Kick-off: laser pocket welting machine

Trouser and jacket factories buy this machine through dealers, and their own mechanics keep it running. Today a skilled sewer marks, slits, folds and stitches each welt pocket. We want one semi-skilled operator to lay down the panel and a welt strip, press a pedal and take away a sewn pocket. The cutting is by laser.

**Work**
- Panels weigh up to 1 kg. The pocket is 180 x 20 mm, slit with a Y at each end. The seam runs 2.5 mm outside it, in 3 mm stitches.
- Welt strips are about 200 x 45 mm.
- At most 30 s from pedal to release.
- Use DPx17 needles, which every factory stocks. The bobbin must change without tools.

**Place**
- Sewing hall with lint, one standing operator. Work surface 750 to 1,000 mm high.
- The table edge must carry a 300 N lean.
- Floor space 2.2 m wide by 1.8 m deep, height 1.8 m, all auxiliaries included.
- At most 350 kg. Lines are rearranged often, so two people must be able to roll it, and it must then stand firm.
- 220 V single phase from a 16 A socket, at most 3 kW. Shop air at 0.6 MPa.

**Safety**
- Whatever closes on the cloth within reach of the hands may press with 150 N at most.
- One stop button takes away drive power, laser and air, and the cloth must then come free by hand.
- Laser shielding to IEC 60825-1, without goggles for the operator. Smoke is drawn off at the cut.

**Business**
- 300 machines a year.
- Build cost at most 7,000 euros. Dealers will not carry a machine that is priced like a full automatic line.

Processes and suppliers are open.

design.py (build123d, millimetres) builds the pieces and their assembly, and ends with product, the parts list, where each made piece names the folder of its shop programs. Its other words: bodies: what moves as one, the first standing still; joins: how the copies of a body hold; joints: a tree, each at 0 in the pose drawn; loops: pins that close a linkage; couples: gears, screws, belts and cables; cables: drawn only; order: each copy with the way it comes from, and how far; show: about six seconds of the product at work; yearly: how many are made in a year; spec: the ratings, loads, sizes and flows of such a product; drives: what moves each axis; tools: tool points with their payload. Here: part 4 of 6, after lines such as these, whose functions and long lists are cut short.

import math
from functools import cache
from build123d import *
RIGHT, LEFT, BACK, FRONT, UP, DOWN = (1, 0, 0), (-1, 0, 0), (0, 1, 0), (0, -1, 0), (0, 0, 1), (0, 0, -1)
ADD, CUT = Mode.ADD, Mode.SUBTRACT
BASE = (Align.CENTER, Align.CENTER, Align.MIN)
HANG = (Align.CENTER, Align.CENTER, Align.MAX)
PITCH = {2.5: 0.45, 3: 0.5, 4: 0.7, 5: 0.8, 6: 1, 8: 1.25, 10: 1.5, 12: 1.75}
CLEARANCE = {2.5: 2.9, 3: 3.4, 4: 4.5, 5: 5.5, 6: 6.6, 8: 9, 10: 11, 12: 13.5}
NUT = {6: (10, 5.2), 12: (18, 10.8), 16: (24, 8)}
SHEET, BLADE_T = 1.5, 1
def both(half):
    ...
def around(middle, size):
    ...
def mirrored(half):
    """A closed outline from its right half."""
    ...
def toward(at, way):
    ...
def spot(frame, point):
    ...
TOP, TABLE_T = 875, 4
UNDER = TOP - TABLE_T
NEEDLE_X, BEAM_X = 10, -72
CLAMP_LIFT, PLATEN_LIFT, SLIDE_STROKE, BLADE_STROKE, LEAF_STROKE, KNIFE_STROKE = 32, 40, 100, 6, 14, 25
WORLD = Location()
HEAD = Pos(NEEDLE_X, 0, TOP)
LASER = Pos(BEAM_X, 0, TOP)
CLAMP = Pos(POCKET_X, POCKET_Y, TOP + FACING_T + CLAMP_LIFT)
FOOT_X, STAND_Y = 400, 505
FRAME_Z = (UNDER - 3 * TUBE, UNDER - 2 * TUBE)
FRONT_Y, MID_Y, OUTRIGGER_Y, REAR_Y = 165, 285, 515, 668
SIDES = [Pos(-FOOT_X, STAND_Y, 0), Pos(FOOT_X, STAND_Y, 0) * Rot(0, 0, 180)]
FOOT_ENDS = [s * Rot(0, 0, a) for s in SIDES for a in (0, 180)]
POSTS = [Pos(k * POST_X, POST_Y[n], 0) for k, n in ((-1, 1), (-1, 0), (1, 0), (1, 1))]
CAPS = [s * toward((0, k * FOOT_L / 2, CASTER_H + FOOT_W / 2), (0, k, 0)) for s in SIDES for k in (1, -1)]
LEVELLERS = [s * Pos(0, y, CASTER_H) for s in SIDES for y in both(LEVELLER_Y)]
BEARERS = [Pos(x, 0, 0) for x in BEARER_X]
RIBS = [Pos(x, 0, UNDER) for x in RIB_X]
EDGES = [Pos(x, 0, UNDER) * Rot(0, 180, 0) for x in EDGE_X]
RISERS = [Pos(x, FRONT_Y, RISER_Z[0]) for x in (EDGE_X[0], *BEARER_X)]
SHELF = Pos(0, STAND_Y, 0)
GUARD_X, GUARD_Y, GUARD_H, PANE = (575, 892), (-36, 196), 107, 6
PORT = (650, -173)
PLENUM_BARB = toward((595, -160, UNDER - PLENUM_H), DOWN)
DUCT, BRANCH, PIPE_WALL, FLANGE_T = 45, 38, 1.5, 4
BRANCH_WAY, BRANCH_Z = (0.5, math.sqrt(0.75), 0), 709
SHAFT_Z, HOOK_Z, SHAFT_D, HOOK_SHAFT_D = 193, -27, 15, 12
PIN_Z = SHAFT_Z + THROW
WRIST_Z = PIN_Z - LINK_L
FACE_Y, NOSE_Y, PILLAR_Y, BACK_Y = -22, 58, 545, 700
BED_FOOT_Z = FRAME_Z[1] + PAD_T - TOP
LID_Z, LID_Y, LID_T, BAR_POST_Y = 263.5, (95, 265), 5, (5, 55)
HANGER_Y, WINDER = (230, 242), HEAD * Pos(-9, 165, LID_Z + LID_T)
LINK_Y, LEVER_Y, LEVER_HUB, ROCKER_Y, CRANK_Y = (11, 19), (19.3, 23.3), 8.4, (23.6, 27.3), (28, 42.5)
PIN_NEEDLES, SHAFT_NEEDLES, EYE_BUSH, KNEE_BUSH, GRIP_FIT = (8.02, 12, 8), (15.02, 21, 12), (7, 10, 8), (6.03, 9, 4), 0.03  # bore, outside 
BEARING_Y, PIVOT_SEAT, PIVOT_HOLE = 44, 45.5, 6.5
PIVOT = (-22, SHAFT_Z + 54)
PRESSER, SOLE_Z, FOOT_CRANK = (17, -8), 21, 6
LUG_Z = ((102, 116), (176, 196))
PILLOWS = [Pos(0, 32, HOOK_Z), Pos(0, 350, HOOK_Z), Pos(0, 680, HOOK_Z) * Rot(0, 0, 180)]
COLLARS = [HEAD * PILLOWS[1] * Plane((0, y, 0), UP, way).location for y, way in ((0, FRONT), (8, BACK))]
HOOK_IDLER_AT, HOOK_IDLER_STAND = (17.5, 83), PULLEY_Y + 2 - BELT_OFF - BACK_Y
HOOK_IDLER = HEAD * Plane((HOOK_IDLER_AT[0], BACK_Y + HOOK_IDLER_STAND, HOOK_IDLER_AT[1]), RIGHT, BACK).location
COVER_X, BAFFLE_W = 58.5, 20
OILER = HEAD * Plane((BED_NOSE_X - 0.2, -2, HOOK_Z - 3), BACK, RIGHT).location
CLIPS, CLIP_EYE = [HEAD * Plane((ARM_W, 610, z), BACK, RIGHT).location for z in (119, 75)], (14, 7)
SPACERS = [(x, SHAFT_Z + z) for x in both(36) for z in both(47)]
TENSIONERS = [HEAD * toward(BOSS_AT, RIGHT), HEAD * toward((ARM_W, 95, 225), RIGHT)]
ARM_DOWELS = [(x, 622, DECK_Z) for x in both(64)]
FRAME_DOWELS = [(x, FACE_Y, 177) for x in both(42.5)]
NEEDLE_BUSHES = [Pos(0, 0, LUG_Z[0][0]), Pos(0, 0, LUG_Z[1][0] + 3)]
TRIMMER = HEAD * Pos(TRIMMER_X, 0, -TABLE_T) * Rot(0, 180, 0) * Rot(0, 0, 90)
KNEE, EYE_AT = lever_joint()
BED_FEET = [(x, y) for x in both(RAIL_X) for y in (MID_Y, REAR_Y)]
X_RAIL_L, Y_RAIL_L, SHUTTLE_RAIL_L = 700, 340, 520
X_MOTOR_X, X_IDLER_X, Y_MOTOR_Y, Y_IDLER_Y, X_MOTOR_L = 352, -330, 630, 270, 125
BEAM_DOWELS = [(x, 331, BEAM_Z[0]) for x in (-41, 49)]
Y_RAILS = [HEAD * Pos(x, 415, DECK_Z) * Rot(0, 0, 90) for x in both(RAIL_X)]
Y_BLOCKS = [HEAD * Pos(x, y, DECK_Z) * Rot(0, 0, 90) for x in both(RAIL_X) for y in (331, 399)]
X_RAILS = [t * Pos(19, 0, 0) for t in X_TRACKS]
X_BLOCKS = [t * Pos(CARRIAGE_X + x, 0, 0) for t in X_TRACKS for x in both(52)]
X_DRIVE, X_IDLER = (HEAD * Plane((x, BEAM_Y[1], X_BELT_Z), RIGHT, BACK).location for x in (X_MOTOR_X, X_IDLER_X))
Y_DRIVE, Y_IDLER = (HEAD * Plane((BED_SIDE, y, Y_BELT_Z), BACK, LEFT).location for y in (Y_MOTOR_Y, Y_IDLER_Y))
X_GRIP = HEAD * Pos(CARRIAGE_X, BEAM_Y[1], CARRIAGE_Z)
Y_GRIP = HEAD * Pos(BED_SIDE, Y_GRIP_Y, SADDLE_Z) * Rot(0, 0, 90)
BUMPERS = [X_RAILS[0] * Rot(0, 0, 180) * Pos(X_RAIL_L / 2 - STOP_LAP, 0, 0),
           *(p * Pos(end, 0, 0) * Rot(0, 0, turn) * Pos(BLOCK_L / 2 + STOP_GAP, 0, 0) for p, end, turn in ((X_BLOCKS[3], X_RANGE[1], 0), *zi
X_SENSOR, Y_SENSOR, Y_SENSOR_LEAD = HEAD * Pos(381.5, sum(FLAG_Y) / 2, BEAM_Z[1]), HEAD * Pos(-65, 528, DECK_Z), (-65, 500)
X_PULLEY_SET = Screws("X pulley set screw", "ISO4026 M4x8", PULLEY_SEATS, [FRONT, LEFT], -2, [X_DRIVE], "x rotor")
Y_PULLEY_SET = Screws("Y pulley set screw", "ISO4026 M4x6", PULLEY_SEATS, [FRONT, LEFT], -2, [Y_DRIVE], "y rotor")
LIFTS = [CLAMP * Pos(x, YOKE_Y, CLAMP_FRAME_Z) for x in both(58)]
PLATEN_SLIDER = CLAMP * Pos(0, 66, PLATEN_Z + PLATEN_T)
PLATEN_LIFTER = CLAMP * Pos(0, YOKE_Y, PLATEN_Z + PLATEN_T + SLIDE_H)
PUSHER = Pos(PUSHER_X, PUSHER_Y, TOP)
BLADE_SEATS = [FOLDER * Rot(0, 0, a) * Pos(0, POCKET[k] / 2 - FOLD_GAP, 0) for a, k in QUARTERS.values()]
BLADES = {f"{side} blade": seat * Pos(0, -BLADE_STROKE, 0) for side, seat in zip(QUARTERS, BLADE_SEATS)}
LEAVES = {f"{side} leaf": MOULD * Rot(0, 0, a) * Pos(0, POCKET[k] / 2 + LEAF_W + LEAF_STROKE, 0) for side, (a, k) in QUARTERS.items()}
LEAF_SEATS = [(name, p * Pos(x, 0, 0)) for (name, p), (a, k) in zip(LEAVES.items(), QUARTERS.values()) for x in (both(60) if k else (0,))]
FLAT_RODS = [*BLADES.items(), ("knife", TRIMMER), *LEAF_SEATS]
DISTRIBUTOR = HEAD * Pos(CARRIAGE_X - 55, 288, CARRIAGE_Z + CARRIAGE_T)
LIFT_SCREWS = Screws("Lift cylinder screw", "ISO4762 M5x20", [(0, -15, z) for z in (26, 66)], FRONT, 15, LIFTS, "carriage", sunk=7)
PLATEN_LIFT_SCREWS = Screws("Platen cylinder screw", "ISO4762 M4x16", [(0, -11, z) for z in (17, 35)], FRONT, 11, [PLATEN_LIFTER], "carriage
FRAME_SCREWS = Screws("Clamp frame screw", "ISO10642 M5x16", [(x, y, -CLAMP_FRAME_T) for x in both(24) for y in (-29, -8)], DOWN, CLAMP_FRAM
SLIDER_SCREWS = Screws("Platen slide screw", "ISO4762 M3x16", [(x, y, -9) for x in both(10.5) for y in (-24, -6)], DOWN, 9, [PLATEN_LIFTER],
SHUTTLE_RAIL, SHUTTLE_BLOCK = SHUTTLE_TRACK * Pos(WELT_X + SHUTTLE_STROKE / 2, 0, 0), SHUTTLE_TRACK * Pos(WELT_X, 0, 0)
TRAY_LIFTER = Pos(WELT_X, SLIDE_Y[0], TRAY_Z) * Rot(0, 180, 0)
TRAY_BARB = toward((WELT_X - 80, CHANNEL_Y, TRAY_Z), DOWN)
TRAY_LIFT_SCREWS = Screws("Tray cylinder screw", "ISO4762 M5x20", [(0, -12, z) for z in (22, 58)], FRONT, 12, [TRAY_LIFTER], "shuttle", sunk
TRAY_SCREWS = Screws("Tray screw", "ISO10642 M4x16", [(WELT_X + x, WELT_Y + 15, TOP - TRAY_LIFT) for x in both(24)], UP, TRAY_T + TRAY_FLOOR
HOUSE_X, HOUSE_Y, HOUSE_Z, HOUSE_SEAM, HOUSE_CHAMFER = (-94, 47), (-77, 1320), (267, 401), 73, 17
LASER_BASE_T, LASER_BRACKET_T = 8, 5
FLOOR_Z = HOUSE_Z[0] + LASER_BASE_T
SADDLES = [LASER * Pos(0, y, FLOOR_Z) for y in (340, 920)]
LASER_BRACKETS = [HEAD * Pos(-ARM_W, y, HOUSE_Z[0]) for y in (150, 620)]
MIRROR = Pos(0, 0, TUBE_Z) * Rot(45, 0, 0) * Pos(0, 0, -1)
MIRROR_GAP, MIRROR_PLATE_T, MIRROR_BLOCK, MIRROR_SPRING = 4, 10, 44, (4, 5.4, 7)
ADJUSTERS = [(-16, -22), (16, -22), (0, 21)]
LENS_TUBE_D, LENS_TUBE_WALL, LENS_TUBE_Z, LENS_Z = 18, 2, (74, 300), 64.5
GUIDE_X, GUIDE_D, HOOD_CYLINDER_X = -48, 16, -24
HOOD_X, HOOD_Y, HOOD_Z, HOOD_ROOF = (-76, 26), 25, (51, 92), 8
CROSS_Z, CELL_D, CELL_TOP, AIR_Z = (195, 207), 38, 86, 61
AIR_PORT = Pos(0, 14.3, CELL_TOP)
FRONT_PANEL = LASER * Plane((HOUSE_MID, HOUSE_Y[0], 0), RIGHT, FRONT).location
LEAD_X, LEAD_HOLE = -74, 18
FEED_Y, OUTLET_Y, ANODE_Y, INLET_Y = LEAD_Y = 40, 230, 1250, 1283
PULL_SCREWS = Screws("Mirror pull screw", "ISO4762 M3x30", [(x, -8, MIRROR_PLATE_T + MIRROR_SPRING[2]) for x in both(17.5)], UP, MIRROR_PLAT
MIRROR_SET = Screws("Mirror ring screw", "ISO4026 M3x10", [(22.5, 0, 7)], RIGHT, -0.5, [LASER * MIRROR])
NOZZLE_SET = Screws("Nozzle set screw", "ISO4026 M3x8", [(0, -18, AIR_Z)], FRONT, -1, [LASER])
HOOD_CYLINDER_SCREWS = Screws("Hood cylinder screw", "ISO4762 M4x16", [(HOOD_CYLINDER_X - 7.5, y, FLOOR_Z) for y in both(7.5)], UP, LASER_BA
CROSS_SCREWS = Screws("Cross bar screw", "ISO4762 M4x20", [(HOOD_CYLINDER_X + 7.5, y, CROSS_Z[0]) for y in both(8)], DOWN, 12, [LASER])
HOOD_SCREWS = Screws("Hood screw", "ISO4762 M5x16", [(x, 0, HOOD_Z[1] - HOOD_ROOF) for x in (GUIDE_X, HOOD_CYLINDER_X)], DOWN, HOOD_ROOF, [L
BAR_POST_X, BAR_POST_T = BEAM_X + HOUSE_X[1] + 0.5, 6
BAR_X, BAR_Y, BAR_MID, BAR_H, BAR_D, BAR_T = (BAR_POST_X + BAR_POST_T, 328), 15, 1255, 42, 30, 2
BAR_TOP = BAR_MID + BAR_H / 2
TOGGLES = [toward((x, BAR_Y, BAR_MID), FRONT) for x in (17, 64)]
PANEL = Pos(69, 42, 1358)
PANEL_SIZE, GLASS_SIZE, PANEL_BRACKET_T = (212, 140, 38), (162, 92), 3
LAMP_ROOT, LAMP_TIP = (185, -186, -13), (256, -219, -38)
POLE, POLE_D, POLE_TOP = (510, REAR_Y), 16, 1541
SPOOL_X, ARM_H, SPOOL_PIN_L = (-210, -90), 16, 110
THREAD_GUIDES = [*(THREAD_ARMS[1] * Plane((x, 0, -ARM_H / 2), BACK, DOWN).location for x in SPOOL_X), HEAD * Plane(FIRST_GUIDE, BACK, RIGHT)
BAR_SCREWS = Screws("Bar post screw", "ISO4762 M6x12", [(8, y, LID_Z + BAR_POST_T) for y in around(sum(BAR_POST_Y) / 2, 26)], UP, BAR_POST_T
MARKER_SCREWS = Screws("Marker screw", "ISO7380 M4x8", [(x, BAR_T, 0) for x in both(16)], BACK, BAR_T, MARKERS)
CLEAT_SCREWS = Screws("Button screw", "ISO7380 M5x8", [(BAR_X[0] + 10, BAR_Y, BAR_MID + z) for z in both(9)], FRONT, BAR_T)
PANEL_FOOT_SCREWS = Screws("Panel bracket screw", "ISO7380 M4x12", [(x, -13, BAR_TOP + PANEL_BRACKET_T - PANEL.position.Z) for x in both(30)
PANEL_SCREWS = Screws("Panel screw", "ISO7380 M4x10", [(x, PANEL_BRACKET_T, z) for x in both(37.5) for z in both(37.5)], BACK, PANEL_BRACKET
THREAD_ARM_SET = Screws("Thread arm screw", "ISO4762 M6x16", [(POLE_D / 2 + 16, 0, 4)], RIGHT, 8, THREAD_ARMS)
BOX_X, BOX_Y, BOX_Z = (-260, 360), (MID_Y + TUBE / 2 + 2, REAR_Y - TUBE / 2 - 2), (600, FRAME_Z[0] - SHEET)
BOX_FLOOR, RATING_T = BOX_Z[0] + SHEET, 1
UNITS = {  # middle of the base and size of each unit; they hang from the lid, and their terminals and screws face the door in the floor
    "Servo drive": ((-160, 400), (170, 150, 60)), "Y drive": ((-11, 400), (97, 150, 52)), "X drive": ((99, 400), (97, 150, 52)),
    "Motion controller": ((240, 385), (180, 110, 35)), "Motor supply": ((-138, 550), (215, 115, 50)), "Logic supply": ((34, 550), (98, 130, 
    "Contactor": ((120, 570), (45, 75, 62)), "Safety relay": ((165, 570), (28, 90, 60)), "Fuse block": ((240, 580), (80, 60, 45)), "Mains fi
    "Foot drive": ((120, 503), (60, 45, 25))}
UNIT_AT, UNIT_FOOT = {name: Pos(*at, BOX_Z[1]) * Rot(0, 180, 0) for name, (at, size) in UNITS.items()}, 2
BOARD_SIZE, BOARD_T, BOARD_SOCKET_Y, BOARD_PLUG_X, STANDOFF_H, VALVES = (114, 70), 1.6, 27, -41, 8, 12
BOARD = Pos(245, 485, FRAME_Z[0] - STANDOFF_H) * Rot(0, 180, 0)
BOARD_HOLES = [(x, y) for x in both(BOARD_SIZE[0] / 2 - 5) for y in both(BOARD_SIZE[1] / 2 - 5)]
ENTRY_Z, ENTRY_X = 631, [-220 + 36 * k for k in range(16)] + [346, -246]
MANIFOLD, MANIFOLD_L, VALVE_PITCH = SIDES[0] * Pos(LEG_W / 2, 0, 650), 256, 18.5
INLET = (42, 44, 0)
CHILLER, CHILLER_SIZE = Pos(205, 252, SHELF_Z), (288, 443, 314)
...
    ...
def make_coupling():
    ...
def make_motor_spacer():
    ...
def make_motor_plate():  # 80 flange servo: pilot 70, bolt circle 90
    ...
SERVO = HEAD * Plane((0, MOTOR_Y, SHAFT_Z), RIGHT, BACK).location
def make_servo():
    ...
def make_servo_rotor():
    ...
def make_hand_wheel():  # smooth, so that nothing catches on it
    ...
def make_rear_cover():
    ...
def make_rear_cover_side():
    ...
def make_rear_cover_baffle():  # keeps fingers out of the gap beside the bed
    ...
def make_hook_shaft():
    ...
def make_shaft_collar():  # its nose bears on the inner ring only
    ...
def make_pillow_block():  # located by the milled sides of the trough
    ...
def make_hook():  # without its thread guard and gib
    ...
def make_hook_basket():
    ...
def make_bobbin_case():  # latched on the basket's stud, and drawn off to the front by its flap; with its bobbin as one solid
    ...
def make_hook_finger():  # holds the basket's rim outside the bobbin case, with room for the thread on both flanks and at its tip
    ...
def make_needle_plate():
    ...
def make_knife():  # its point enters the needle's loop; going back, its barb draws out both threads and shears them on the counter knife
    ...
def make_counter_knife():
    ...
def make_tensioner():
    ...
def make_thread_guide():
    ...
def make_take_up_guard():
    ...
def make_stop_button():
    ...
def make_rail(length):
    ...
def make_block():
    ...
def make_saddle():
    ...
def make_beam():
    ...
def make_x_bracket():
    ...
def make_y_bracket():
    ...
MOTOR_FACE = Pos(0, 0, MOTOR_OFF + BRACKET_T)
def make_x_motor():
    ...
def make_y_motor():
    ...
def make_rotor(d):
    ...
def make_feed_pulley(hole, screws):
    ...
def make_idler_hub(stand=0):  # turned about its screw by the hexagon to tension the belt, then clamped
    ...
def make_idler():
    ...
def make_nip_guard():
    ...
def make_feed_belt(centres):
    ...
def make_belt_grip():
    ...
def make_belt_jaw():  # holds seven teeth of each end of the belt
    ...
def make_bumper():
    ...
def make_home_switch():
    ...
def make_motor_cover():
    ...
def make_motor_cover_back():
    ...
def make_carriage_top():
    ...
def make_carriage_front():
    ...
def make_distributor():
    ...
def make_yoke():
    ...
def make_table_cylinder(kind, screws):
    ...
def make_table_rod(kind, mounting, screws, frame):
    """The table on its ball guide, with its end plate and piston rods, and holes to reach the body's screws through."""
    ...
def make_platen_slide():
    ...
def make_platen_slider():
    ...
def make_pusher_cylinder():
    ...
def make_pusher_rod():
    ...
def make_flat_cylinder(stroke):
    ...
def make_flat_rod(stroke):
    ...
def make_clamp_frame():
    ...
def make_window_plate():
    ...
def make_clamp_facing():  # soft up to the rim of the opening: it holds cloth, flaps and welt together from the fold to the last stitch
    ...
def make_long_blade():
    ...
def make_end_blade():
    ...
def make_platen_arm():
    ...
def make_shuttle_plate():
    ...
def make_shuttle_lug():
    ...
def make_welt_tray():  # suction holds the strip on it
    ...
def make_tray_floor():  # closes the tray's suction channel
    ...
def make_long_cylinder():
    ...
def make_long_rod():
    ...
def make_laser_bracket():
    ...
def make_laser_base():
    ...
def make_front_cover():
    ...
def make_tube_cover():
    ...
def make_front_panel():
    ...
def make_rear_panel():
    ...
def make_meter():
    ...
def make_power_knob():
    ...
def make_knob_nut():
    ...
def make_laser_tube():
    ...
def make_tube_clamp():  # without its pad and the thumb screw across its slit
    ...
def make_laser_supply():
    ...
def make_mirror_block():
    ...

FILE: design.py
def make_mirror_plate():
    with BuildPart() as part:
        block(both(23), (-29, 28), (0, MIRROR_PLATE_T), r=4)
        bore(22, (0, 0, 0), UP, 1)
        bore(25.1, (0, 0, 1), UP, MIRROR_PLATE_T)
        clear(PULL_SCREWS)
        tapped(4, [Pos(x, y, MIRROR_PLATE_T) for x, y in ADJUSTERS], MIRROR_PLATE_T + 1, True)
        tap(MIRROR_SET, through=12)
    return part.part


def make_mirror_ring():
    with BuildPart() as part:
        turned([(10, 4), (12.2, 4), (12.5, 4.6), (12.5, MIRROR_PLATE_T), (10, MIRROR_PLATE_T)])
    return part.part


def make_disc(d, t):
    with BuildPart() as part:
        Cylinder(d / 2, t, align=BASE)
    return part.part


@cache
def make_adjuster():
    with BuildPart() as part:
        turned([(0, -MIRROR_GAP), (1.2, -MIRROR_GAP), (2, 1 - MIRROR_GAP), (2, 14), (4.5, 14), (4.5, 22, 1), (0, 22)])
    return part.part


def make_lens_tube():
    with BuildPart() as part:
        pipe(LENS_TUBE_D, LENS_TUBE_WALL, (0, 0, LENS_TUBE_Z[0]), UP, LENS_TUBE_Z[1] - LENS_TUBE_Z[0])
    return part.part


def lens_cell_blank():
    r = CELL_D / 2
    with BuildPart() as part:
        turned([(10.05, 58), (r, 58), (r, CELL_TOP - 0.3), (r - 0.3, CELL_TOP), (9.04, CELL_TOP), (9.04, LENS_TUBE_Z[0]), (8, LENS_TUBE_Z[0]), (8, LENS_Z + 2), (10.05, LENS_Z + 2)])
    return part.part


def make_lens_cell():  # leads the assist air down its wall and into the nozzle under the lens
    with BuildPart() as part:
        add(lens_cell_blank())
        tap(NOZZLE_SET, through=10)
        tapped(5, [AIR_PORT], 7, True)
        drilled(5 - PITCH[5], AIR_PORT.position, DOWN, CELL_TOP - AIR_Z + 1)
        bore(2.5, (0, 9, AIR_Z), BACK, AIR_PORT.position.Y - 9)
    return part.part


def nozzle_blank():
    with BuildPart() as part:
        turned([(3, 40), (5.5, 40), (13, 54), (13, 57.7), (10, 57.7), (10, LENS_Z), (7, LENS_Z), (7, 54), (3, 51.6)])
    return part.part


def make_nozzle():  # the set screw's tip sits in one end of the cross hole, which lines the other up with the air passage
    with BuildPart() as part:
        add(nozzle_blank())
        bore(2.2, (0, -11, AIR_Z), BACK, 22)
    return part.part


def make_cross_bar():
    with BuildPart() as part:
        block((GUIDE_X - 15, 15), both(13), CROSS_Z, r=6)
        for x, d in ((0, LENS_TUBE_D + 0.1), (HOOD_CYLINDER_X, 9), (GUIDE_X, GUIDE_D + 1.98)):
            bore(d, (x, 0, CROSS_Z[0]), UP, 12)
        clear(CROSS_SCREWS)
    return part.part


def make_hood_cylinder():
    with BuildPart() as part:
        block(around(HOOD_CYLINDER_X, 24), both(12), (CROSS_Z[1], HOUSE_Z[0]), r=2)
        bore(8.1, (HOOD_CYLINDER_X, 0, CROSS_Z[1]), UP, 55)
        tap(HOOD_CYLINDER_SCREWS, through=10)
        tap(CROSS_SCREWS, through=10)
    return part.part


def make_hood_rod():
    with BuildPart() as part:
        rod(8, (HOOD_CYLINDER_X, 0, HOOD_Z[1]), UP, 168)
        tap(HOOD_SCREWS, through=10)
    return part.part


def make_guide_rod():
    with BuildPart() as part:
        rod(GUIDE_D, (GUIDE_X, 0, HOOD_Z[1]), UP, 225)
        tap(HOOD_SCREWS)
    return part.part


def make_hood():
    with BuildPart() as part:
        block(HOOD_X, both(HOOD_Y), HOOD_Z, r=4)
        block((HOOD_X[0] + 4.5, HOOD_X[1] - 4.5), both(HOOD_Y - 4.5), (HOOD_Z[0], HOOD_Z[1] - HOOD_ROOF), CUT, 8)
        bore(CELL_D + 1, (0, 0, HOOD_Z[0]), UP, 50)
        clear(HOOD_SCREWS)
    return part.part


def make_air_fitting():
    with BuildPart() as part:
        hexagon(8, (0, 0, 0), UP, 5)
        turned([(0, -4), (2.5, -4), (2.5, 0), (3.9, 0), (3.9, 14), (0, 14)])
        bore(2, (0, 0, -4), UP, 18)
    return part.part


# ================================================================ marker bar, panel, lamp and thread stand
def make_marker_bar():
    with BuildPart() as part:
        folded("X", [(BAR_Y + BAR_D, BAR_TOP), (BAR_Y, BAR_TOP), (BAR_Y, BAR_TOP - BAR_H), (BAR_Y + BAR_D, BAR_TOP - BAR_H)], BAR_T, BAR_X)
        for at in TOGGLES:
            bore(6.3, at.position, BACK, BAR_T)
        clear(MARKER_SCREWS, WORLD)
        clear(CLEAT_SCREWS)
        nut_holes(PANEL_FOOT_SCREWS, WORLD)
    return part.part


def make_bar_post():  # stands on the arm, against the laser's cover
    with BuildPart() as part:
        folded("Y", [(BAR_POST_X, BAR_TOP + 4), (BAR_POST_X, TOP + LID_Z), (NEEDLE_X + 22, TOP + LID_Z)], BAR_POST_T, BAR_POST_Y)
        clear(BAR_SCREWS, WORLD)
    return part.part


def make_bar_cleat():
    with BuildPart() as part:
        block((BAR_X[0], BAR_X[0] + 20), (BAR_Y + BAR_T, BAR_Y + BAR_T + BAR_POST_T), around(BAR_MID, BAR_H - 4 * BAR_T))
        tap(CLEAT_SCREWS, through=BAR_POST_T + 1)
    return part.part


@cache
def make_toggle():
    with BuildPart() as part:
        block(both(4), both(6.5), (-BAR_T - 12, -BAR_T))
        rod(6, (0, 0, -BAR_T), UP, 8)
        turned([(0, 0), (1.3, 0), (1.7, 11, 1), (0, 11)], (0, 0, 5), Vector(0, 0.1, 1).normalized())
    return part.part


@cache
def make_toggle_nut():
    with BuildPart() as part:
        hexagon(10, (0, 0, 0), UP, 3.2)
        bore(6, (0, 0, 0), UP, 3.2)
    return part.part


@cache
def make_marker():
    with BuildPart() as part:
        prism("Y", rectangle(both(22), both(11), 3), (-10, 0))
        rod(14, (0, -8, 0), FRONT, 16)
        prism("Y", rectangle(both(27), both(12), 8), (-46, -22))
        rod(16, (-12, -34, 13), Vector(0, -0.25, -1).normalized(), 32)
        tap(MARKER_SCREWS, through=8)
    return part.part


def make_panel_bracket():
    foot = BAR_TOP - PANEL.position.Z
    with BuildPart() as part:
        folded("X", [(-25, foot), (PANEL_BRACKET_T, foot), (PANEL_BRACKET_T, 48)], PANEL_BRACKET_T, both(48))
        clear(PANEL_FOOT_SCREWS)
        clear(PANEL_SCREWS)
    return part.part

def make_touch_panel():
    w, h, d = PANEL_SIZE[0] / 2, PANEL_SIZE[1] / 2, PANEL_SIZE[2]
    with BuildPart() as part:
        prism("Y", mirrored([(0, -h - 2, 900), (w, 5 - h, 14), (w, h - 4, 14), (0, h + 3, 900)]), (-d, 0))
        fillet(part.faces().sort_by(Axis.Y)[0].edges(), 6)
        block(both(GLASS_SIZE[0] / 2), (-d, 3 - d), both(GLASS_SIZE[1] / 2), CUT)
        prism("Y", rectangle(both(27), (-62, -56), 2.9), (-d, 1 - d), CUT)
        tap(PANEL_SCREWS, through=9)
    return part.part


def make_touch_glass():
    with BuildPart() as part:
        block(both(GLASS_SIZE[0] / 2), (1 - PANEL_SIZE[2], 3 - PANEL_SIZE[2]), both(GLASS_SIZE[1] / 2))
    return part.part


LAMP_WAY = (Vector(LAMP_TIP) - Vector(LAMP_ROOT)).normalized()


def make_lamp_base():
    with BuildPart() as part:
        block(both(17), both(15), (0, 27), r=8)
        fillet(part.edges().group_by(Axis.Z)[-1], 4)
        bore(20.1, (0, 0, 0), UP, 3)
    return part.part


def make_lamp_neck():
    with BuildPart() as part:
        with BuildLine() as path:
            Spline((17, 0, 15), (85, -60, 24), LAMP_ROOT, tangents=(RIGHT, LAMP_WAY))
        with BuildSketch(Plane((17, 0, 15), z_dir=RIGHT)):
            Circle(2.5)
        sweep(path=path.wire())
    return part.part


def make_lamp_head():
    with BuildPart() as part:
        turned([(0, 0), (5, 0), (9.5, 16, 20), (9.5, 82, 8), (0, 82)], LAMP_ROOT, LAMP_WAY)
    return part.part


def make_pole():
    with BuildPart() as part:
        rod(POLE_D, (0, 0, FRAME_Z[0]), UP, POLE_TOP - FRAME_Z[0])
    return part.part


def make_pole_sleeve():
    with BuildPart() as part:
        pipe(22, 2.5, (0, 0, 18), UP, 50)
    return part.part


@cache
def make_thread_arm():
    with BuildPart() as part:
        lobes("Z", [(0, 0, 16), (-234, 0, 6)], both(ARM_H / 2))
        rod(32, (0, 0, 0), UP, 18)
        bore(POLE_D + 0.5, (0, 0, -ARM_H / 2), UP, 30)
        tap(THREAD_ARM_SET, through=10)
        tapped(6, [Pos(x, 0, ARM_H / 2) for x in SPOOL_X], ARM_H + 1, True)
    return part.part


@cache
def make_spool_disc():
    with BuildPart() as part:
        pipe(116, (116 - CLEARANCE[6]) / 2, (0, 0, NUT[6][1]), UP, SHEET)
    return part.part


def make_cone(foot, top, height):
    with BuildPart() as part:
        turned([(14, 0), (foot / 2 + 3, 0), (foot / 2 + 3, 6), (foot / 2, 8), (top / 2, height - 14, 6), (11, height - 10), (10, height), (4, height), (4, height - 20)], (0, 0, NUT[6][1] + SHEET))
    return part.part


def make_coiled_hose():
    with BuildPart() as part:
        with BuildLine() as path:
            Helix(9, 63, 30, center=(0, 0, 34), direction=BACK)
        with BuildSketch(Plane(path.wire() @ 0, z_dir=path.wire() % 0)):
            Circle(4)
        sweep(path=path.wire(), is_frenet=True)
    return part.part


# ================================================================ control box, air, suction and cooling
def make_control_box():
    top = BOX_Z[1] - SHEET
    with BuildPart() as part:
        folded("X", [(MID_Y - 15, top), (BOX_Y[0], top), (BOX_Y[0], BOX_Z[0]), (BOX_Y[1], BOX_Z[0]), (BOX_Y[1], top), (REAR_Y + 15, top)], SHEET, BOX_X, 2)
        for x in ENTRY_X:
            bore(ENTRY_D, (x, BOX_Y[1], ENTRY_Z), FRONT, SHEET)
        bore(ENTRY_D, EARTH_HOLE, FRONT, SHEET)
        for x in SWITCH_HOLES_X:
            bore(ENTRY_D, (x, BOX_Y[0], ENTRY_Z), BACK, SHEET)
        block((DOOR_X[0] + DOOR_LAP, DOOR_X[1] - DOOR_LAP), (DOOR_Y[0] + DOOR_LAP, DOOR_Y[1] - DOOR_LAP), (BOX_Z[0], BOX_FLOOR), CUT, 8)
        nut_holes(DOOR_SCREWS)
        nut_holes(EARTH_SCREWS, WORLD)
        clear(BOX_SCREWS)
    return part.part


@cache
def make_box_end():
    front, rear = BOX_Y[0] + SHEET, BOX_Y[1] - SHEET
    with BuildPart() as part:
        prism("X", [(front, BOX_FLOOR, 2), (rear, BOX_FLOOR, 2), (rear, BOX_Z[1]), (front, BOX_Z[1])], (0, SHEET))
        for k in range(8):
            prism("X", rectangle(around(BOX_FAN.position.Y + 8 * (k - 3.5), 5), around(BOX_FAN.position.Z, BOX_FAN_SIZE[0]), 2), (0, SHEET), CUT)
        clear(BOX_FAN_SCREWS, Pos(BOX_X[1] - SHEET, 0, 0))
        for y in END_HOLES_Y:
            bore(ENTRY_D, (0, y, ENTRY_Z), RIGHT, SHEET)
    return part.part


def make_box_lid():
    with BuildPart() as part:
        block(BOX_X, (MID_Y - 15, REAR_Y + 15), (BOX_Z[1], FRAME_Z[0]), r=3)
        for x, y in BOARD_HOLES:
            bore(4.2, spot(BOARD, (x, y, -STANDOFF_H)), DOWN, SHEET)
        nut_holes(UNIT_SCREWS)
        nut_holes(EARTH_SCREWS, WORLD)
        clear(BOX_SCREWS)
    return part.part


def make_box_door():
    with BuildPart() as part:
        block(DOOR_X, DOOR_Y, (BOX_Z[0] - SHEET, BOX_Z[0]), r=4)
        nut_holes(EARTH_SCREWS, WORLD)
        clear(DOOR_SCREWS)
    return part.part


def make_box_fan():
    side, depth = BOX_FAN_SIZE
    with BuildPart() as part:
        block(both(side / 2), both(side / 2), (0, depth), r=4)
        bore(side - 4, (0, 0, 0), UP, depth)
        rod(32, (0, 0, 2), UP, depth - 2)
        with Locations((0, 0, depth)), PolarLocations(side / 3, 4):
            Box(side / 3 - 2, 4, 3, align=HANG)
        tap(BOX_FAN_SCREWS, through=depth)
    return part.part


def make_rating_plate():
    with BuildPart() as part:
        prism("Y", rectangle((132, 196), (618, 660), 2), (BOX_Y[0] - RATING_T, BOX_Y[0]))
    return part.part


@cache
def make_earth_tag():
    with BuildPart() as part:
        lobes("Z", [(0, 0, 5), (8, 0, 2)], (0, TAG_T))
        rod(2 * TAG_END[2] - 0.4, TAG_END, LEFT, 8)
        bore(5.3, (0, 0, 0), UP, TAG_T)
    return part.part


@cache
def make_grommet(hole=ENTRY_D, sheet=SHEET, wall=2, blind=False):
    r = hole / 2
    with BuildPart() as part:
        turned([(r - wall, 2), (r + 2, 2, 0.8), (r + 2, 0), (r, 0), (r, -sheet), (r + 0.7, -sheet), (r - 0.5, -sheet - 2.5), (r - wall, -sheet - 2.5)])
        if blind:
            rod(hole - 2, (0, 0, 2), DOWN, 1.5)
    return part.part


@cache
def make_gland():
    with BuildPart() as part:
        hexagon(19, (0, 0, 0), UP, 3.5)
        turned([(0, -8), (8, -8), (8, 0), (7.6, 0), (7.6, 5.5), (10.6, 5.5), (10.6, 19), (7.6, 25), (0, 25)])
        bore(9.6, (0, 0, -8), UP, 33)
    return part.part


def make_unit(name):
    """A cased electrical unit with a terminal strip on top and a foot in two corners."""
    w, d, h = size = UNITS[name][1]
    with BuildPart() as part:
        block(both(w / 2), both(d / 2), (0, h - 8), r=2)
        block(both(w / 2 - 2), both(min(d / 2 - 2, 30)), (h - 8, h))
        with Locations(*unit_holes(size)):
            Box(14, 14, h, align=BASE, mode=CUT)
            Cylinder(CLEARANCE[4] / 2, UNIT_FOOT, align=HANG, mode=CUT)
    return part.part


def make_valve_board():
    with BuildPart() as part:
        block(both(BOARD_SIZE[0] / 2), both(BOARD_SIZE[1] / 2), (0, BOARD_T))
        for x, y in BOARD_HOLES:
            bore(3.2, (x, y, 0), UP, BOARD_T)
    return part.part


def make_switch_box():
    with BuildPart() as part:
        prism("Y", rectangle(both(53), (-52, 0), 4), (-30, 30))
        prism("Y", rectangle((14, 40), (-36, -18), 1), (-31, -30))
        clear(SWITCH_SCREWS)
    return part.part


@cache
def make_push_button():
    with BuildPart() as part:
        prism("Y", rectangle(both(11), (-38, -16), 6), (-37, -30))
    return part.part


def make_breaker():
    with BuildPart() as part:
        prism("Y", rectangle(both(42), (-52, 0), 3), (-22, 30))
        block(both(14), (-28, -22), (-32, -22))
        clear(SWITCH_SCREWS)
    return part.part


def make_manifold():
    with BuildPart() as part:
        block((0, 20), both(MANIFOLD_L / 2), both(30))
        with Locations((20, 0, 0)), GridLocations(1, VALVE_PITCH, 1, VALVES):
            Box(40, 17.5, 84, align=(Align.MIN, Align.CENTER, Align.CENTER))
        clear(MANIFOLD_SCREWS)
    return part.part


def make_leg_unit(depth):
    with BuildPart() as part:
        prism("X", rectangle(both(45), both(22), 3), (0, 3))
        prism("X", rectangle(both(31), both(22), 3), (3, depth))
        clear(LEG_UNIT_SCREWS)
    return part.part


@cache
def make_regulator():
    with BuildPart() as part:
        block((0, 3), both(34), (-20, 52))
        block((3, 53), both(20), both(20), r=3)
        turned([(0, -85), (5, -85), (6, -72), (17, -66, 5), (18, -20), (14, -20), (14, 28), (15, 30), (14, 62, 3), (0, 62)], (33, 0, 0))
        turned([(0, 20), (7, 20), (7, 26), (21, 26), (21, 42), (19, 42), (19, 41), (0, 41)], (33, 0, 0), FRONT)
        turned([(0, 0), (7, 0), (7, 6), (4, 6), (4, INLET[1] - 20), (0, INLET[1] - 20)], (INLET[0], 20, 0), BACK)  # plug for the air line, Euro 7.2
        clear(REGULATOR_SCREWS)
    return part.part


def make_chiller():
    w, d, h = CHILLER_SIZE
    with BuildPart() as part:
        block(both(w / 2), (0, d), (0, h), r=4)
        for z in (60, 160, 260):
            for x in both(w / 2 - 10):
                rod(6, (x, 0, z), FRONT, 1.5)
        for x in both(55):
            rod(10, (x, d, 90), BACK, 18)
        prism("Y", rectangle((-55, 50), (130, 182), 2), (-0.8, 0))
        rod(10, (-30, 0, 204), FRONT, 3)  # alarm lamp
    return part.part


def make_chiller_lid():
    w, d, h = CHILLER_SIZE
    with BuildPart() as part:
        block(both(w / 2), (0, d), (h, h + 3), r=4)
        turned([(0, 0), (24, 0), (24, 4), (19, 4), (19, 18, 3), (0, 18)], (4, 195, h + 3))
        block(both(w / 2), around(100, 2), (h + 2, h + 3), CUT)  # seam of the filter's flap
    return part.part


@cache
def make_chiller_handle():
    with BuildPart() as part:
        prism("Y", mirrored([(68, 0), (64, 42, 18)]), both(10))
        prism("Y", mirrored([(52, 0), (50, 29, 9)]), both(10), CUT)
    return part.part


def make_chiller_control(width, height):
    with BuildPart() as part:
        prism("Y", rectangle(both(width / 2), both(height / 2), 2), (-4, 0))
        prism("Y", rectangle(both(width / 2 - 6), both(height / 2 - 6), 1), (-4, -3), CUT)
    return part.part


def make_scrap_box():
    w, d, h = (SCRAP_SIZE[0] / 2, SCRAP_SIZE[1] / 2, SCRAP_SIZE[2])
    with BuildPart() as part:
        folded("Z", [(SHEET - w, -d), (w, -d), (w, d), (SHEET - w, d)], SHEET, (SHEET, h), 2)
        nut_holes(LID_FIX)
    return part.part


def make_scrap_floor():
    with BuildPart() as part:
        block(both(SCRAP_SIZE[0] / 2), both(SCRAP_SIZE[1] / 2), (0, SHEET), r=2)
    return part.part


def make_scrap_port_side():
    w, d, h = (SCRAP_SIZE[0] / 2, SCRAP_SIZE[1] / 2, SCRAP_SIZE[2])
    with BuildPart() as part:
        block((-w, SHEET - w), both(d), (SHEET, h))
        for y, z in SCRAP_PORTS:
            bore(DUCT + 0.3, (-w, y, z), RIGHT, SHEET)
    return part.part


@cache
def make_spigot():
    with BuildPart() as part:
        pipe(DUCT, PIPE_WALL, (0, 0, 0), UP, 37)
    return part.part


def make_scrap_roof():
    with BuildPart() as part:
        folded("Y", ROOF, SHEET, both(SCRAP_SIZE[1] / 2), 2)
    return part.part


@cache
def make_lid_seal():  # drawn free: the box's wall squeezes it from 6 to 4
    with BuildPart() as part:
        block((SKIRT_X - SHEET - SEAL_T, SKIRT_X - SHEET), both(SCRAP_SIZE[1] / 2), (179, 189))
    return part.part


@cache
def make_scrap_gable():
    with BuildPart() as part:
        prism("Y", [(SKIRT_X, 170, 3), *((*c, 3.5) for c in ROOF[1:-1]), (-SKIRT_X, 170, 3)], (0, SHEET))
        for x in both(42):
            bore(CLEARANCE[3], (x, 0, 180), BACK, SHEET)
    return part.part


def make_fume_fan():
    with BuildPart() as part:
        block((-200, 60), (0, 160), (0, 152), r=6)
        turned([(0, 5), (40, 5), (75, 14, 14), (75, 110, 10), (45, 110), (45, 185, 8), (0, 185)], (0, 0, 221), BACK)
        rod(BRANCH, (60, 60, 221), RIGHT, 55)
        tap(FAN_SCREWS, through=10)
    return part.part


def make_blower():
    with BuildPart() as part:
        turned([(0, 4), (20, 4), (24, 18), (92, 18), (100, 2, 6), (128, 0, 16), (140, 30, 6), (140, 46), (144, 46), (144, 56), (140, 56), (132, 92, 24), (74, 96), (74, 285, 14), (0, 290)], (0, 0, BLOWER_Z), BACK)
        for sector in (0, 120, 240):
            with Locations(Pos(0, 18, BLOWER_Z) * Rot(0, sector, 0)):
                with Locations(*(Pos(x, 0, 62 - abs(x) / 5) for x in range(-30, 31, 15))):
                    Box(5, 22, 56)  # cooling fins
                with Locations(Rot(0, 60, 0) * Pos(0, 0, 58)):
                    Box(9, 24, 76)
        for a in (20, 70, 145, 180, 215, 290, 340):
            rod(20, (144 * math.sin(math.radians(a)), 30, BLOWER_Z + 144 * math.cos(math.radians(a))), BACK, 40)
        block(both(125), (85, 275), (0, BLOWER_FOOT), r=6)
        block(both(60), (60, 270), (BLOWER_FOOT, 125))
        for x in both(BLOWER_PORT[0]):
            rod(84, (x, 60, BLOWER_PORT[2]), BACK, 210)
            rod(DUCT, (x, 270, BLOWER_PORT[2]), BACK, 35)
        block(both(45), (130, 220), (BLOWER_Z + 60, BLOWER_Z + 118), r=6)
        clear(BLOWER_SCREWS)
    return part.part


def make_trolley():
    w, d, t = TROLLEY_SIZE
    with BuildPart() as part:
        block(both(w / 2), both(d / 2), (0, t), r=12)
        for x, y in TROLLEY_HOLES:
            bore(CLEARANCE[12], (x, y, 0), UP, t)
        tap(BLOWER_SCREWS, TROLLEY)
    return part.part


PORT_END = (*PORT, UNDER - 60)
SPIGOT_ENDS = [spot(SCRAP, (-SCRAP_SIZE[0] / 2 - 9, y, z)) for y, z in SCRAP_PORTS]
BLOWER_END = spot(BLOWER, (BLOWER_PORT[0], 277, BLOWER_PORT[2]))
BRANCH_END = tuple(Vector(BEAM_X, 0, BRANCH_Z) + Vector(BRANCH_WAY) * 33)
FAN_END = spot(FAN, (86, 60, 221))


def make_table_hose():
    with BuildPart() as part:
        hose([SPIGOT_ENDS[0], (-248, 255, 262), (-215, 195, 268), (-130, 155, 288), (31, 105, 345), (250, 75, 430), (399, 25, 518), (525, -65, 622), (628, -150, 722), PORT_END], [LEFT, UP], DUCT)
    return part.part


def make_blower_hose():
    with BuildPart() as part:
        hose([SPIGOT_ENDS[1], (-275, 362, 238), (-330, 290, 205), (-400, 258, 180), (-466, 300, 174), (-478, 430, 160), (-478, 700, 150), (-482, 950, 150), (-515, 1035, 150), (-585, 1040, 150), BLOWER_END], [LEFT, FRONT], DUCT)
    return part.part


def make_fume_hose():
    with BuildPart() as part:
        hose([BRANCH_END, (-20, 100, 672), (-8, 150, 580), (0, 200, 480), (18, 295, 345), (24, 410, 318), (20, 505, 328), FAN_END], [BRANCH_WAY, LEFT], BRANCH)
    return part.part


HOSE_ENDS = [(PORT_END, DOWN, DUCT), *((p, LEFT, DUCT) for p in SPIGOT_ENDS), (BLOWER_END, BACK, DUCT), (BRANCH_END, BRANCH_WAY, BRANCH), (FAN_END, RIGHT, BRANCH)]


def hose_clips(d):
    return [toward(at, way) * Pos(0, 0, 4) for at, way, size in HOSE_ENDS if size == d]


@cache
def make_hose_clip(d):
    with BuildPart() as part:
        pipe(d + 8.4, 0.7, (0, 0, 0), UP, 9)
        rod(8, (d / 2 + 7.8, -9, 4.5), BACK, 18)
    return part.part


def make_pedal():
    with BuildPart() as part:
        prism("X", [(-90, 0), (90, 0), (90, 42, 5), (60, 42), (60, 12), (-90, 10)], both(135))
        for x in both(64):
            prism("X", [(-84, 8), (60, 8), (60, 38), (-84, 24, 4)], around(x, 112))
    return part.part


def make_plug():
    with BuildPart() as part:
        prism("X", rectangle(both(18), (0, 30), 8), (0, 42))
        for y in both(9.5):
            rod(4.8, (42, y, 15), RIGHT, 19)
    return part.part


# ================================================================ the machine
BEARING_6202, BEARING_6001 = ((15, 21.4, 11), (21.4, 35, 11)), ((12, 17.1, 8), (17.1, 28, 8))
MAIN_BEARINGS = [HEAD * toward((0, y, SHAFT_Z), BACK) for y in (BEARING_Y, BACK_Y + 3)]
HOOK_BEARINGS = [HEAD * p * toward((0, 0, 0), BACK) for p in PILLOWS]

if __name__ == "__main__":
    assembly = Compound(children=[
        *[p * make_foot() for p in SIDES],  # Foot
        *[p * make_leg() for p in SIDES],  # Leg
        *[p * make_leg_side() for p in SIDES],  # Leg side
        *[p * make_foot_plate() for p in FOOT_ENDS],  # Foot plate
        *[p * make_foot_cap() for p in CAPS],  # Foot cap
        *[p * make_caster() for p in CASTERS],  # Caster
        *[p * make_caster_hub() for p in CASTERS],  # Caster hub
        *[p * make_caster_tyre() for p in CASTERS],  # Caster tyre
        *[p * make_leveller() for p in LEVELLERS],  # Leveller
        *[p * make_leveller_pad() for p in LEVELLERS],  # Leveller pad
        *[p * Pos(0, 0, -NUT[12][1]) * make_nut(12) for p in LEVELLERS],  # Leveller nut
        SHELF * make_shelf(),  # Shelf-1
        *[p * make_post() for p in POSTS],  # Post
        WORLD * make_front_tube(),  # Front tube-1
        WORLD * make_middle_tube(),  # Middle tube-1
        WORLD * make_rear_tube(),  # Rear tube-1
        *[Pos(x, 0, 0) * make_side_tube() for x in both(FOOT_X)],  # Side tube
        *[p * make_riser() for p in RISERS],  # Riser
        WORLD * make_left_outrigger(),  # Left outrigger-1
        WORLD * make_right_outrigger(),  # Right outrigger-1
        WORLD * make_shuttle_beam(),  # Shuttle beam-1
        *[p * make_bearer() for p in BEARERS],  # Bearer
        *[p * make_edge_angle() for p in EDGES],  # Edge angle
        *[p * make_table_rib() for p in RIBS],  # Table rib
        WORLD * make_table_rail(),  # Table rail-1
        WORLD * make_table_plate(),  # Table plate-1
        HEAD * make_hatch_ledge(),  # Hatch ledge-1
        HEAD * make_bobbin_hatch(),  # Bobbin hatch-1
        WORLD * make_mould_plate(),  # Mould plate-1
        *[p * make_flat_cylinder(LEAF_STROKE) for name, p in LEAF_SEATS],  # Leaf cylinder
        *[p * make_flat_rod(LEAF_STROKE) for name, p in LEAF_SEATS],  # Leaf rod
        *[LEAVES[name] * make_long_leaf() for name in ("rear leaf", "front leaf")],  # Long leaf
        *[LEAVES[name] * make_end_leaf() for name in ("left leaf", "right leaf")],  # End leaf
        WORLD * make_table_wing(),  # Table wing-1
        WORLD * make_left_rear_plate(),  # Left rear plate-1
        WORLD * make_right_rear_plate(),  # Right rear plate-1
        WORLD * make_guard_front(),  # Guard front-1
        WORLD * make_guard_back(),  # Guard back-1
        *[Pos(x, 0, 0) * make_guard_side() for x in (GUARD_X[0], GUARD_X[1] - PANE)],  # Guard side
        WORLD * make_guard_top(),  # Guard top-1
        PUSHER * make_pusher_blade(),  # Pusher blade-1
        PUSHER * make_pusher_wiper(),  # Pusher wiper-1
        PUSHER * make_pusher_cylinder(),  # Pusher cylinder-1
        PUSHER * make_pusher_rod(),  # Pusher rod-1
        WORLD * make_suction_box(),  # Suction box-1
        WORLD * make_suction_port(),  # Suction port-1
        *[p * make_hose_barb() for p in (PLENUM_BARB, TRAY_BARB)],  # Hose barb
        LASER * make_pipe_flange(),  # Pipe flange-1
        Pos(BEAM_X, 0, 0) * make_drop_pipe(),  # Drop pipe-1
        toward((BEAM_X, 0, BRANCH_Z), BRANCH_WAY) * Pos(0, 0, 10) * make_pipe_branch(),  # Pipe branch-1
        Pos(BEAM_X, 0, 0) * make_scrap_cup(),  # Scrap cup-1
        HEAD * make_bed(),  # Bed-1
        *[HEAD * Pos(x, y, BED_FOOT_Z) * make_bed_pad() for x, y in BED_FEET],  # Bed pad
        HEAD * make_trough_cover(),  # Trough cover-1
        HEAD * make_arm(),  # Arm-1
        *[HEAD * Pos(at) * Pos(0, 0, -12) * make_dowel(8, 24) for at in ARM_DOWELS],  # Arm dowel
        HEAD * make_face_cover(),  # Face cover-1
        HEAD * make_top_cover(),  # Top cover-1
        HEAD * make_shaft_hanger(),  # Shaft hanger-1
        HEAD * toward((0, HANGER_Y[0], SHAFT_Z), BACK) * make_ring(*SHAFT_NEEDLES),  # Middle bearing-1
        WINDER * make_bobbin_winder(),  # Bobbin winder-1
        OILER * make_oiler(),  # Hook oiler-1
        *[p * make_cable_clip() for p in CLIPS],  # Cable clip
        HEAD * make_upper_shaft(),  # Upper shaft-1
        *[p * make_ring(*BEARING_6202[0]) for p in MAIN_BEARINGS],  # Main bearing inner
        *[p * make_ring(*BEARING_6202[1]) for p in MAIN_BEARINGS],  # Main bearing outer
        HEAD * make_crank(),  # Crank-1
        HEAD * toward((0, LINK_Y[0] - 0.2, PIN_Z), BACK) * make_crank_pin(),  # Crank pin-1
        HEAD * make_needle_link(),  # Needle link-1
        HEAD * make_take_up_lever(),  # Take-up lever-1
        HEAD * toward((EYE_AT[0], LEVER_Y[0], EYE_AT[1]), BACK) * make_ring(1.6, 2.76, 4),  # Take-up eyelet-1
        HEAD * make_rocker(),  # Rocker-1
        *[HEAD * toward((0, y, PIN_Z), BACK) * make_ring(*PIN_NEEDLES) for y in (LINK_Y[0], LEVER_Y[0] + 0.2)],  # Crank pin bearing
        *[HEAD * toward((x, y, z), BACK) * make_ring(*EYE_BUSH) for (x, z), y in (((0, WRIST_Z), LINK_Y[0]), (PIVOT, ROCKER_Y[0]), (PIVOT, ROCKER_END - EYE_BUSH[2]))],  # Eye bush
        HEAD * toward((KNEE[0], LEVER_Y[0], KNEE[1]), BACK) * make_ring(*KNEE_BUSH),  # Knee bush-1
        HEAD * toward((KNEE[0], LEVER_Y[0] - 0.2, KNEE[1]), BACK) * make_lever_pin(),  # Lever pin-1
        HEAD * toward((PIVOT[0], ROCKER_Y[0] - 0.2, PIVOT[1]), BACK) * make_rocker_pivot(),  # Rocker pivot-1
        HEAD * make_wrist(),  # Wrist-1
        HEAD * make_bar_frame(),  # Bar frame-1
        *[HEAD * toward(at, BACK) * Pos(0, 0, -7) * make_dowel(4, 16) for at in FRAME_DOWELS],  # Bar frame dowel
        *[HEAD * p * make_needle_bar_bush() for p in NEEDLE_BUSHES],  # Needle bar bush
        HEAD * Pos(*PRESSER, LUG_Z[0][0]) * make_presser_bush(),  # Presser bush-1
        HEAD * make_needle_bar(),  # Needle bar-1
        HEAD * make_needle(),  # Needle-1
        HEAD * make_presser_bar(),  # Presser bar-1
        HEAD * make_inner_foot(),  # Inner foot-1
        HEAD * make_foot_actuator(),  # Foot actuator-1
        HEAD * make_foot_actuator_rod(),  # Foot actuator rod-1
        HEAD * make_bearing_housing(),  # Bearing housing-1
        HEAD * make_upper_pulley(),  # Upper pulley-1
        HEAD * make_lower_pulley(),  # Lower pulley-1
        HEAD * make_hook_belt(),  # Hook belt-1
        HOOK_IDLER * make_idler_hub(HOOK_IDLER_STAND),  # Hook idler hub-1
        HOOK_IDLER * make_idler(),  # Hook idler-1
        HEAD * make_coupling(),  # Coupling-1
        *[HEAD * toward((x, BACK_Y, z), BACK) * make_motor_spacer() for x, z in SPACERS],  # Motor spacer
        HEAD * make_motor_plate(),  # Motor plate-1
        SERVO * make_servo(),  # Servo-1
        SERVO * make_servo_rotor(),  # Servo rotor-1
        HEAD * make_hand_wheel(),  # Hand wheel-1
        HEAD * make_rear_cover(),  # Rear cover-1
        *[HEAD * Pos(x, 0, 0) * make_rear_cover_side() for x in (0, -2 * COVER_X - SHEET)],  # Rear cover side
        *[HEAD * Pos(x, 0, 0) * make_rear_cover_baffle() for x in (COVER_X - BAFFLE_W, -COVER_X)],  # Rear cover baffle
        HEAD * make_hook_shaft(),  # Hook shaft-1
        *[HEAD * p * make_pillow_block() for p in PILLOWS],  # Pillow block
        *[p * make_ring(*BEARING_6001[0]) for p in HOOK_BEARINGS],  # Hook bearing inner
        *[p * make_ring(*BEARING_6001[1]) for p in HOOK_BEARINGS],  # Hook bearing outer
        *[p * make_shaft_collar() for p in COLLARS],  # Shaft collar
        HEAD * make_hook(),  # Hook-1
        HEAD * make_hook_basket(),  # Hook basket-1
        HEAD * make_bobbin_case(),  # Bobbin case-1
        HEAD * make_hook_finger(),  # Hook finger-1
        HEAD * make_needle_plate(),  # Needle plate-1
        TRIMMER * make_knife(),  # Knife-1
        HEAD * make_counter_knife(),  # Counter knife-1
        TRIMMER * make_flat_cylinder(KNIFE_STROKE),  # Trimmer cylinder-1
        TRIMMER * make_flat_rod(KNIFE_STROKE),  # Trimmer rod-1
        *[p * make_tensioner() for p in TENSIONERS],  # Tensioner
        *[p * make_thread_guide() for p in THREAD_GUIDES],  # Thread guide
        HEAD * make_take_up_guard(),  # Take-up guard-1
        HEAD * make_stop_button(),  # Stop button-1
        *[p * make_rail(Y_RAIL_L) for p in Y_RAILS],  # Y rail
        *[p * make_block() for p in Y_BLOCKS],  # Y block
        *[p * make_rail(X_RAIL_L) for p in X_RAILS],  # X rail
        *[p * make_block() for p in X_BLOCKS],  # X block
        HEAD * make_saddle(),  # Saddle-1
        HEAD * make_beam(),  # Beam-1
        *[HEAD * Pos(at) * Pos(0, 0, -12) * make_dowel(6, 20) for at in BEAM_DOWELS],  # Beam dowel
        HEAD * make_x_bracket(),  # X bracket-1
        HEAD * make_y_bracket(),  # Y bracket-1
        X_DRIVE * MOTOR_FACE * make_x_motor(),  # X motor-1
        X_DRIVE * MOTOR_FACE * make_rotor(10),  # X rotor-1
        Y_DRIVE * MOTOR_FACE * make_y_motor(),  # Y motor-1
        Y_DRIVE * MOTOR_FACE * make_rotor(14),  # Y rotor-1
        X_DRIVE * make_feed_pulley(10, X_PULLEY_SET),  # X pulley-1
        Y_DRIVE * make_feed_pulley(14, Y_PULLEY_SET),  # Y pulley-1
        X_IDLER * make_idler_hub(),  # X idler hub-1
        X_IDLER * make_idler(),  # X idler-1
        Y_IDLER * make_idler_hub(),  # Y idler hub-1
        Y_IDLER * make_idler(),  # Y idler-1
        HEAD * make_nip_guard(),  # Nip guard-1

        X_DRIVE * make_feed_belt(X_MOTOR_X - X_IDLER_X),  # X belt-1
        Y_DRIVE * make_feed_belt(Y_MOTOR_Y - Y_IDLER_Y),  # Y belt-1
        *[p * make_belt_grip() for p in (X_GRIP, Y_GRIP)],  # Belt grip
        *[p * make_belt_jaw() for p in (X_GRIP, Y_GRIP)],  # Belt jaw
        *[p * make_bumper() for p in BUMPERS],  # Bumper
        *[p * make_home_switch() for p in (X_SENSOR, Y_SENSOR)],  # Home switch
        WORLD * make_motor_cover(),  # Motor cover-1
        WORLD * make_motor_cover_back(),  # Motor cover back-1
        HEAD * make_carriage_top(),  # Carriage top-1
        HEAD * make_carriage_front(),  # Carriage front-1
        DISTRIBUTOR * make_distributor(),  # Air distributor-1
        CLAMP * make_yoke(),  # Yoke-1
        *[p * make_table_cylinder("lift", LIFT_SCREWS) for p in LIFTS],  # Lift cylinder
        *[p * make_table_rod("lift", LIFT_SCREWS, FRAME_SCREWS, None) for p in LIFTS],  # Lift rod
        PLATEN_LIFTER * make_table_cylinder("platen", PLATEN_LIFT_SCREWS),  # Platen cylinder-1
        PLATEN_LIFTER * make_table_rod("platen", PLATEN_LIFT_SCREWS, SLIDER_SCREWS, PLATEN_LIFTER),  # Platen rod-1
        PLATEN_SLIDER * make_platen_slide(),  # Platen slide-1
        PLATEN_SLIDER * make_platen_slider(),  # Platen slide rod-1
        CLAMP * make_platen_arm(),  # Platen arm-1
        CLAMP * make_clamp_frame(),  # Clamp frame-1
        CLAMP * make_window_plate(),  # Window plate-1
        CLAMP * make_clamp_facing(),  # Clamp facing-1
        *[p * make_flat_cylinder(BLADE_STROKE) for p in BLADE_SEATS],  # Blade cylinder
        *[p * make_flat_rod(BLADE_STROKE) for p in BLADES.values()],  # Blade rod
        *[p * make_long_blade() for name, p in FLAT_RODS[:2]],  # Long blade
        *[p * make_end_blade() for name, p in FLAT_RODS[2:4]],  # End blade
        SHUTTLE_RAIL * make_rail(SHUTTLE_RAIL_L),  # Shuttle rail-1
        SHUTTLE_BLOCK * make_block(),  # Shuttle block-1
        WORLD * make_shuttle_plate(),  # Shuttle plate-1
        WORLD * make_shuttle_lug(),  # Shuttle lug-1
        TRAY_LIFTER * make_table_cylinder("tray", TRAY_LIFT_SCREWS),  # Tray cylinder-1
        TRAY_LIFTER * make_table_rod("tray", TRAY_LIFT_SCREWS, TRAY_SCREWS, TRAY_LIFTER),  # Tray rod-1
        WORLD * make_welt_tray(),  # Welt tray-1
        WORLD * make_tray_floor(),  # Tray floor-1
        WORLD * make_long_cylinder(),  # Shuttle cylinder-1
        WORLD * make_long_rod(),  # Shuttle rod-1
        *[p * make_laser_bracket() for p in LASER_BRACKETS],  # Laser bracket
        LASER * make_laser_base(),  # Laser base-1
        *[LASER * Pos(LEAD_X, y, FLOOR_Z) * make_grommet(LEAD_HOLE, LASER_BASE_T) for y in LEAD_Y],  # Laser grommet
        LASER * make_front_cover(),  # Front cover-1
        LASER * make_front_panel(),  # Front panel-1
        LASER * make_tube_cover(),  # Tube cover-1
        LASER * make_rear_panel(),  # Rear panel-1
        FRONT_PANEL * make_meter(),  # Current meter-1
        FRONT_PANEL * make_power_knob(),  # Power knob-1
        FRONT_PANEL * make_knob_nut(),  # Knob nut-1
        LASER * make_laser_tube(),  # Laser tube-1
        *[p * make_tube_clamp() for p in SADDLES],  # Tube clamp
        LASER * make_laser_supply(),  # Laser supply-1
        LASER * make_mirror_block(),  # Mirror block-1
        LASER * MIRROR * make_mirror_plate(),  # Mirror plate-1
        LASER * MIRROR * Pos(0, 0, 1) * make_disc(25, 3),  # Mirror-1
        LASER * MIRROR * make_mirror_ring(),  # Mirror ring-1
        *[LASER * MIRROR * Pos(x, y, 0) * make_adjuster() for x, y in ADJUSTERS],  # Mirror adjuster
        *[p * Pos(0, 0, -MIRROR_SPRING[2]) * make_ring(*MIRROR_SPRING) for p in PULL_SCREWS.places],  # Mirror spring
        LASER * make_lens_tube(),  # Lens tube-1
        LASER * make_lens_cell(),  # Lens cell-1
        LASER * Pos(0, 0, LENS_Z) * make_disc(20, 2),  # Lens-1
        LASER * make_nozzle(),  # Nozzle-1
        LASER * make_cross_bar(),  # Cross bar-1
        *[LASER * Pos(GUIDE_X, 0, z) * make_ring(GUIDE_D + 0.05, GUIDE_D + 2, 8) for z in (CROSS_Z[0] + 2, HOUSE_Z[0])],  # Guide bush
        LASER * make_hood_cylinder(),  # Hood cylinder-1
        LASER * make_hood_rod(),  # Hood rod-1
        LASER * make_guide_rod(),  # Guide rod-1
        LASER * make_hood(),  # Hood-1
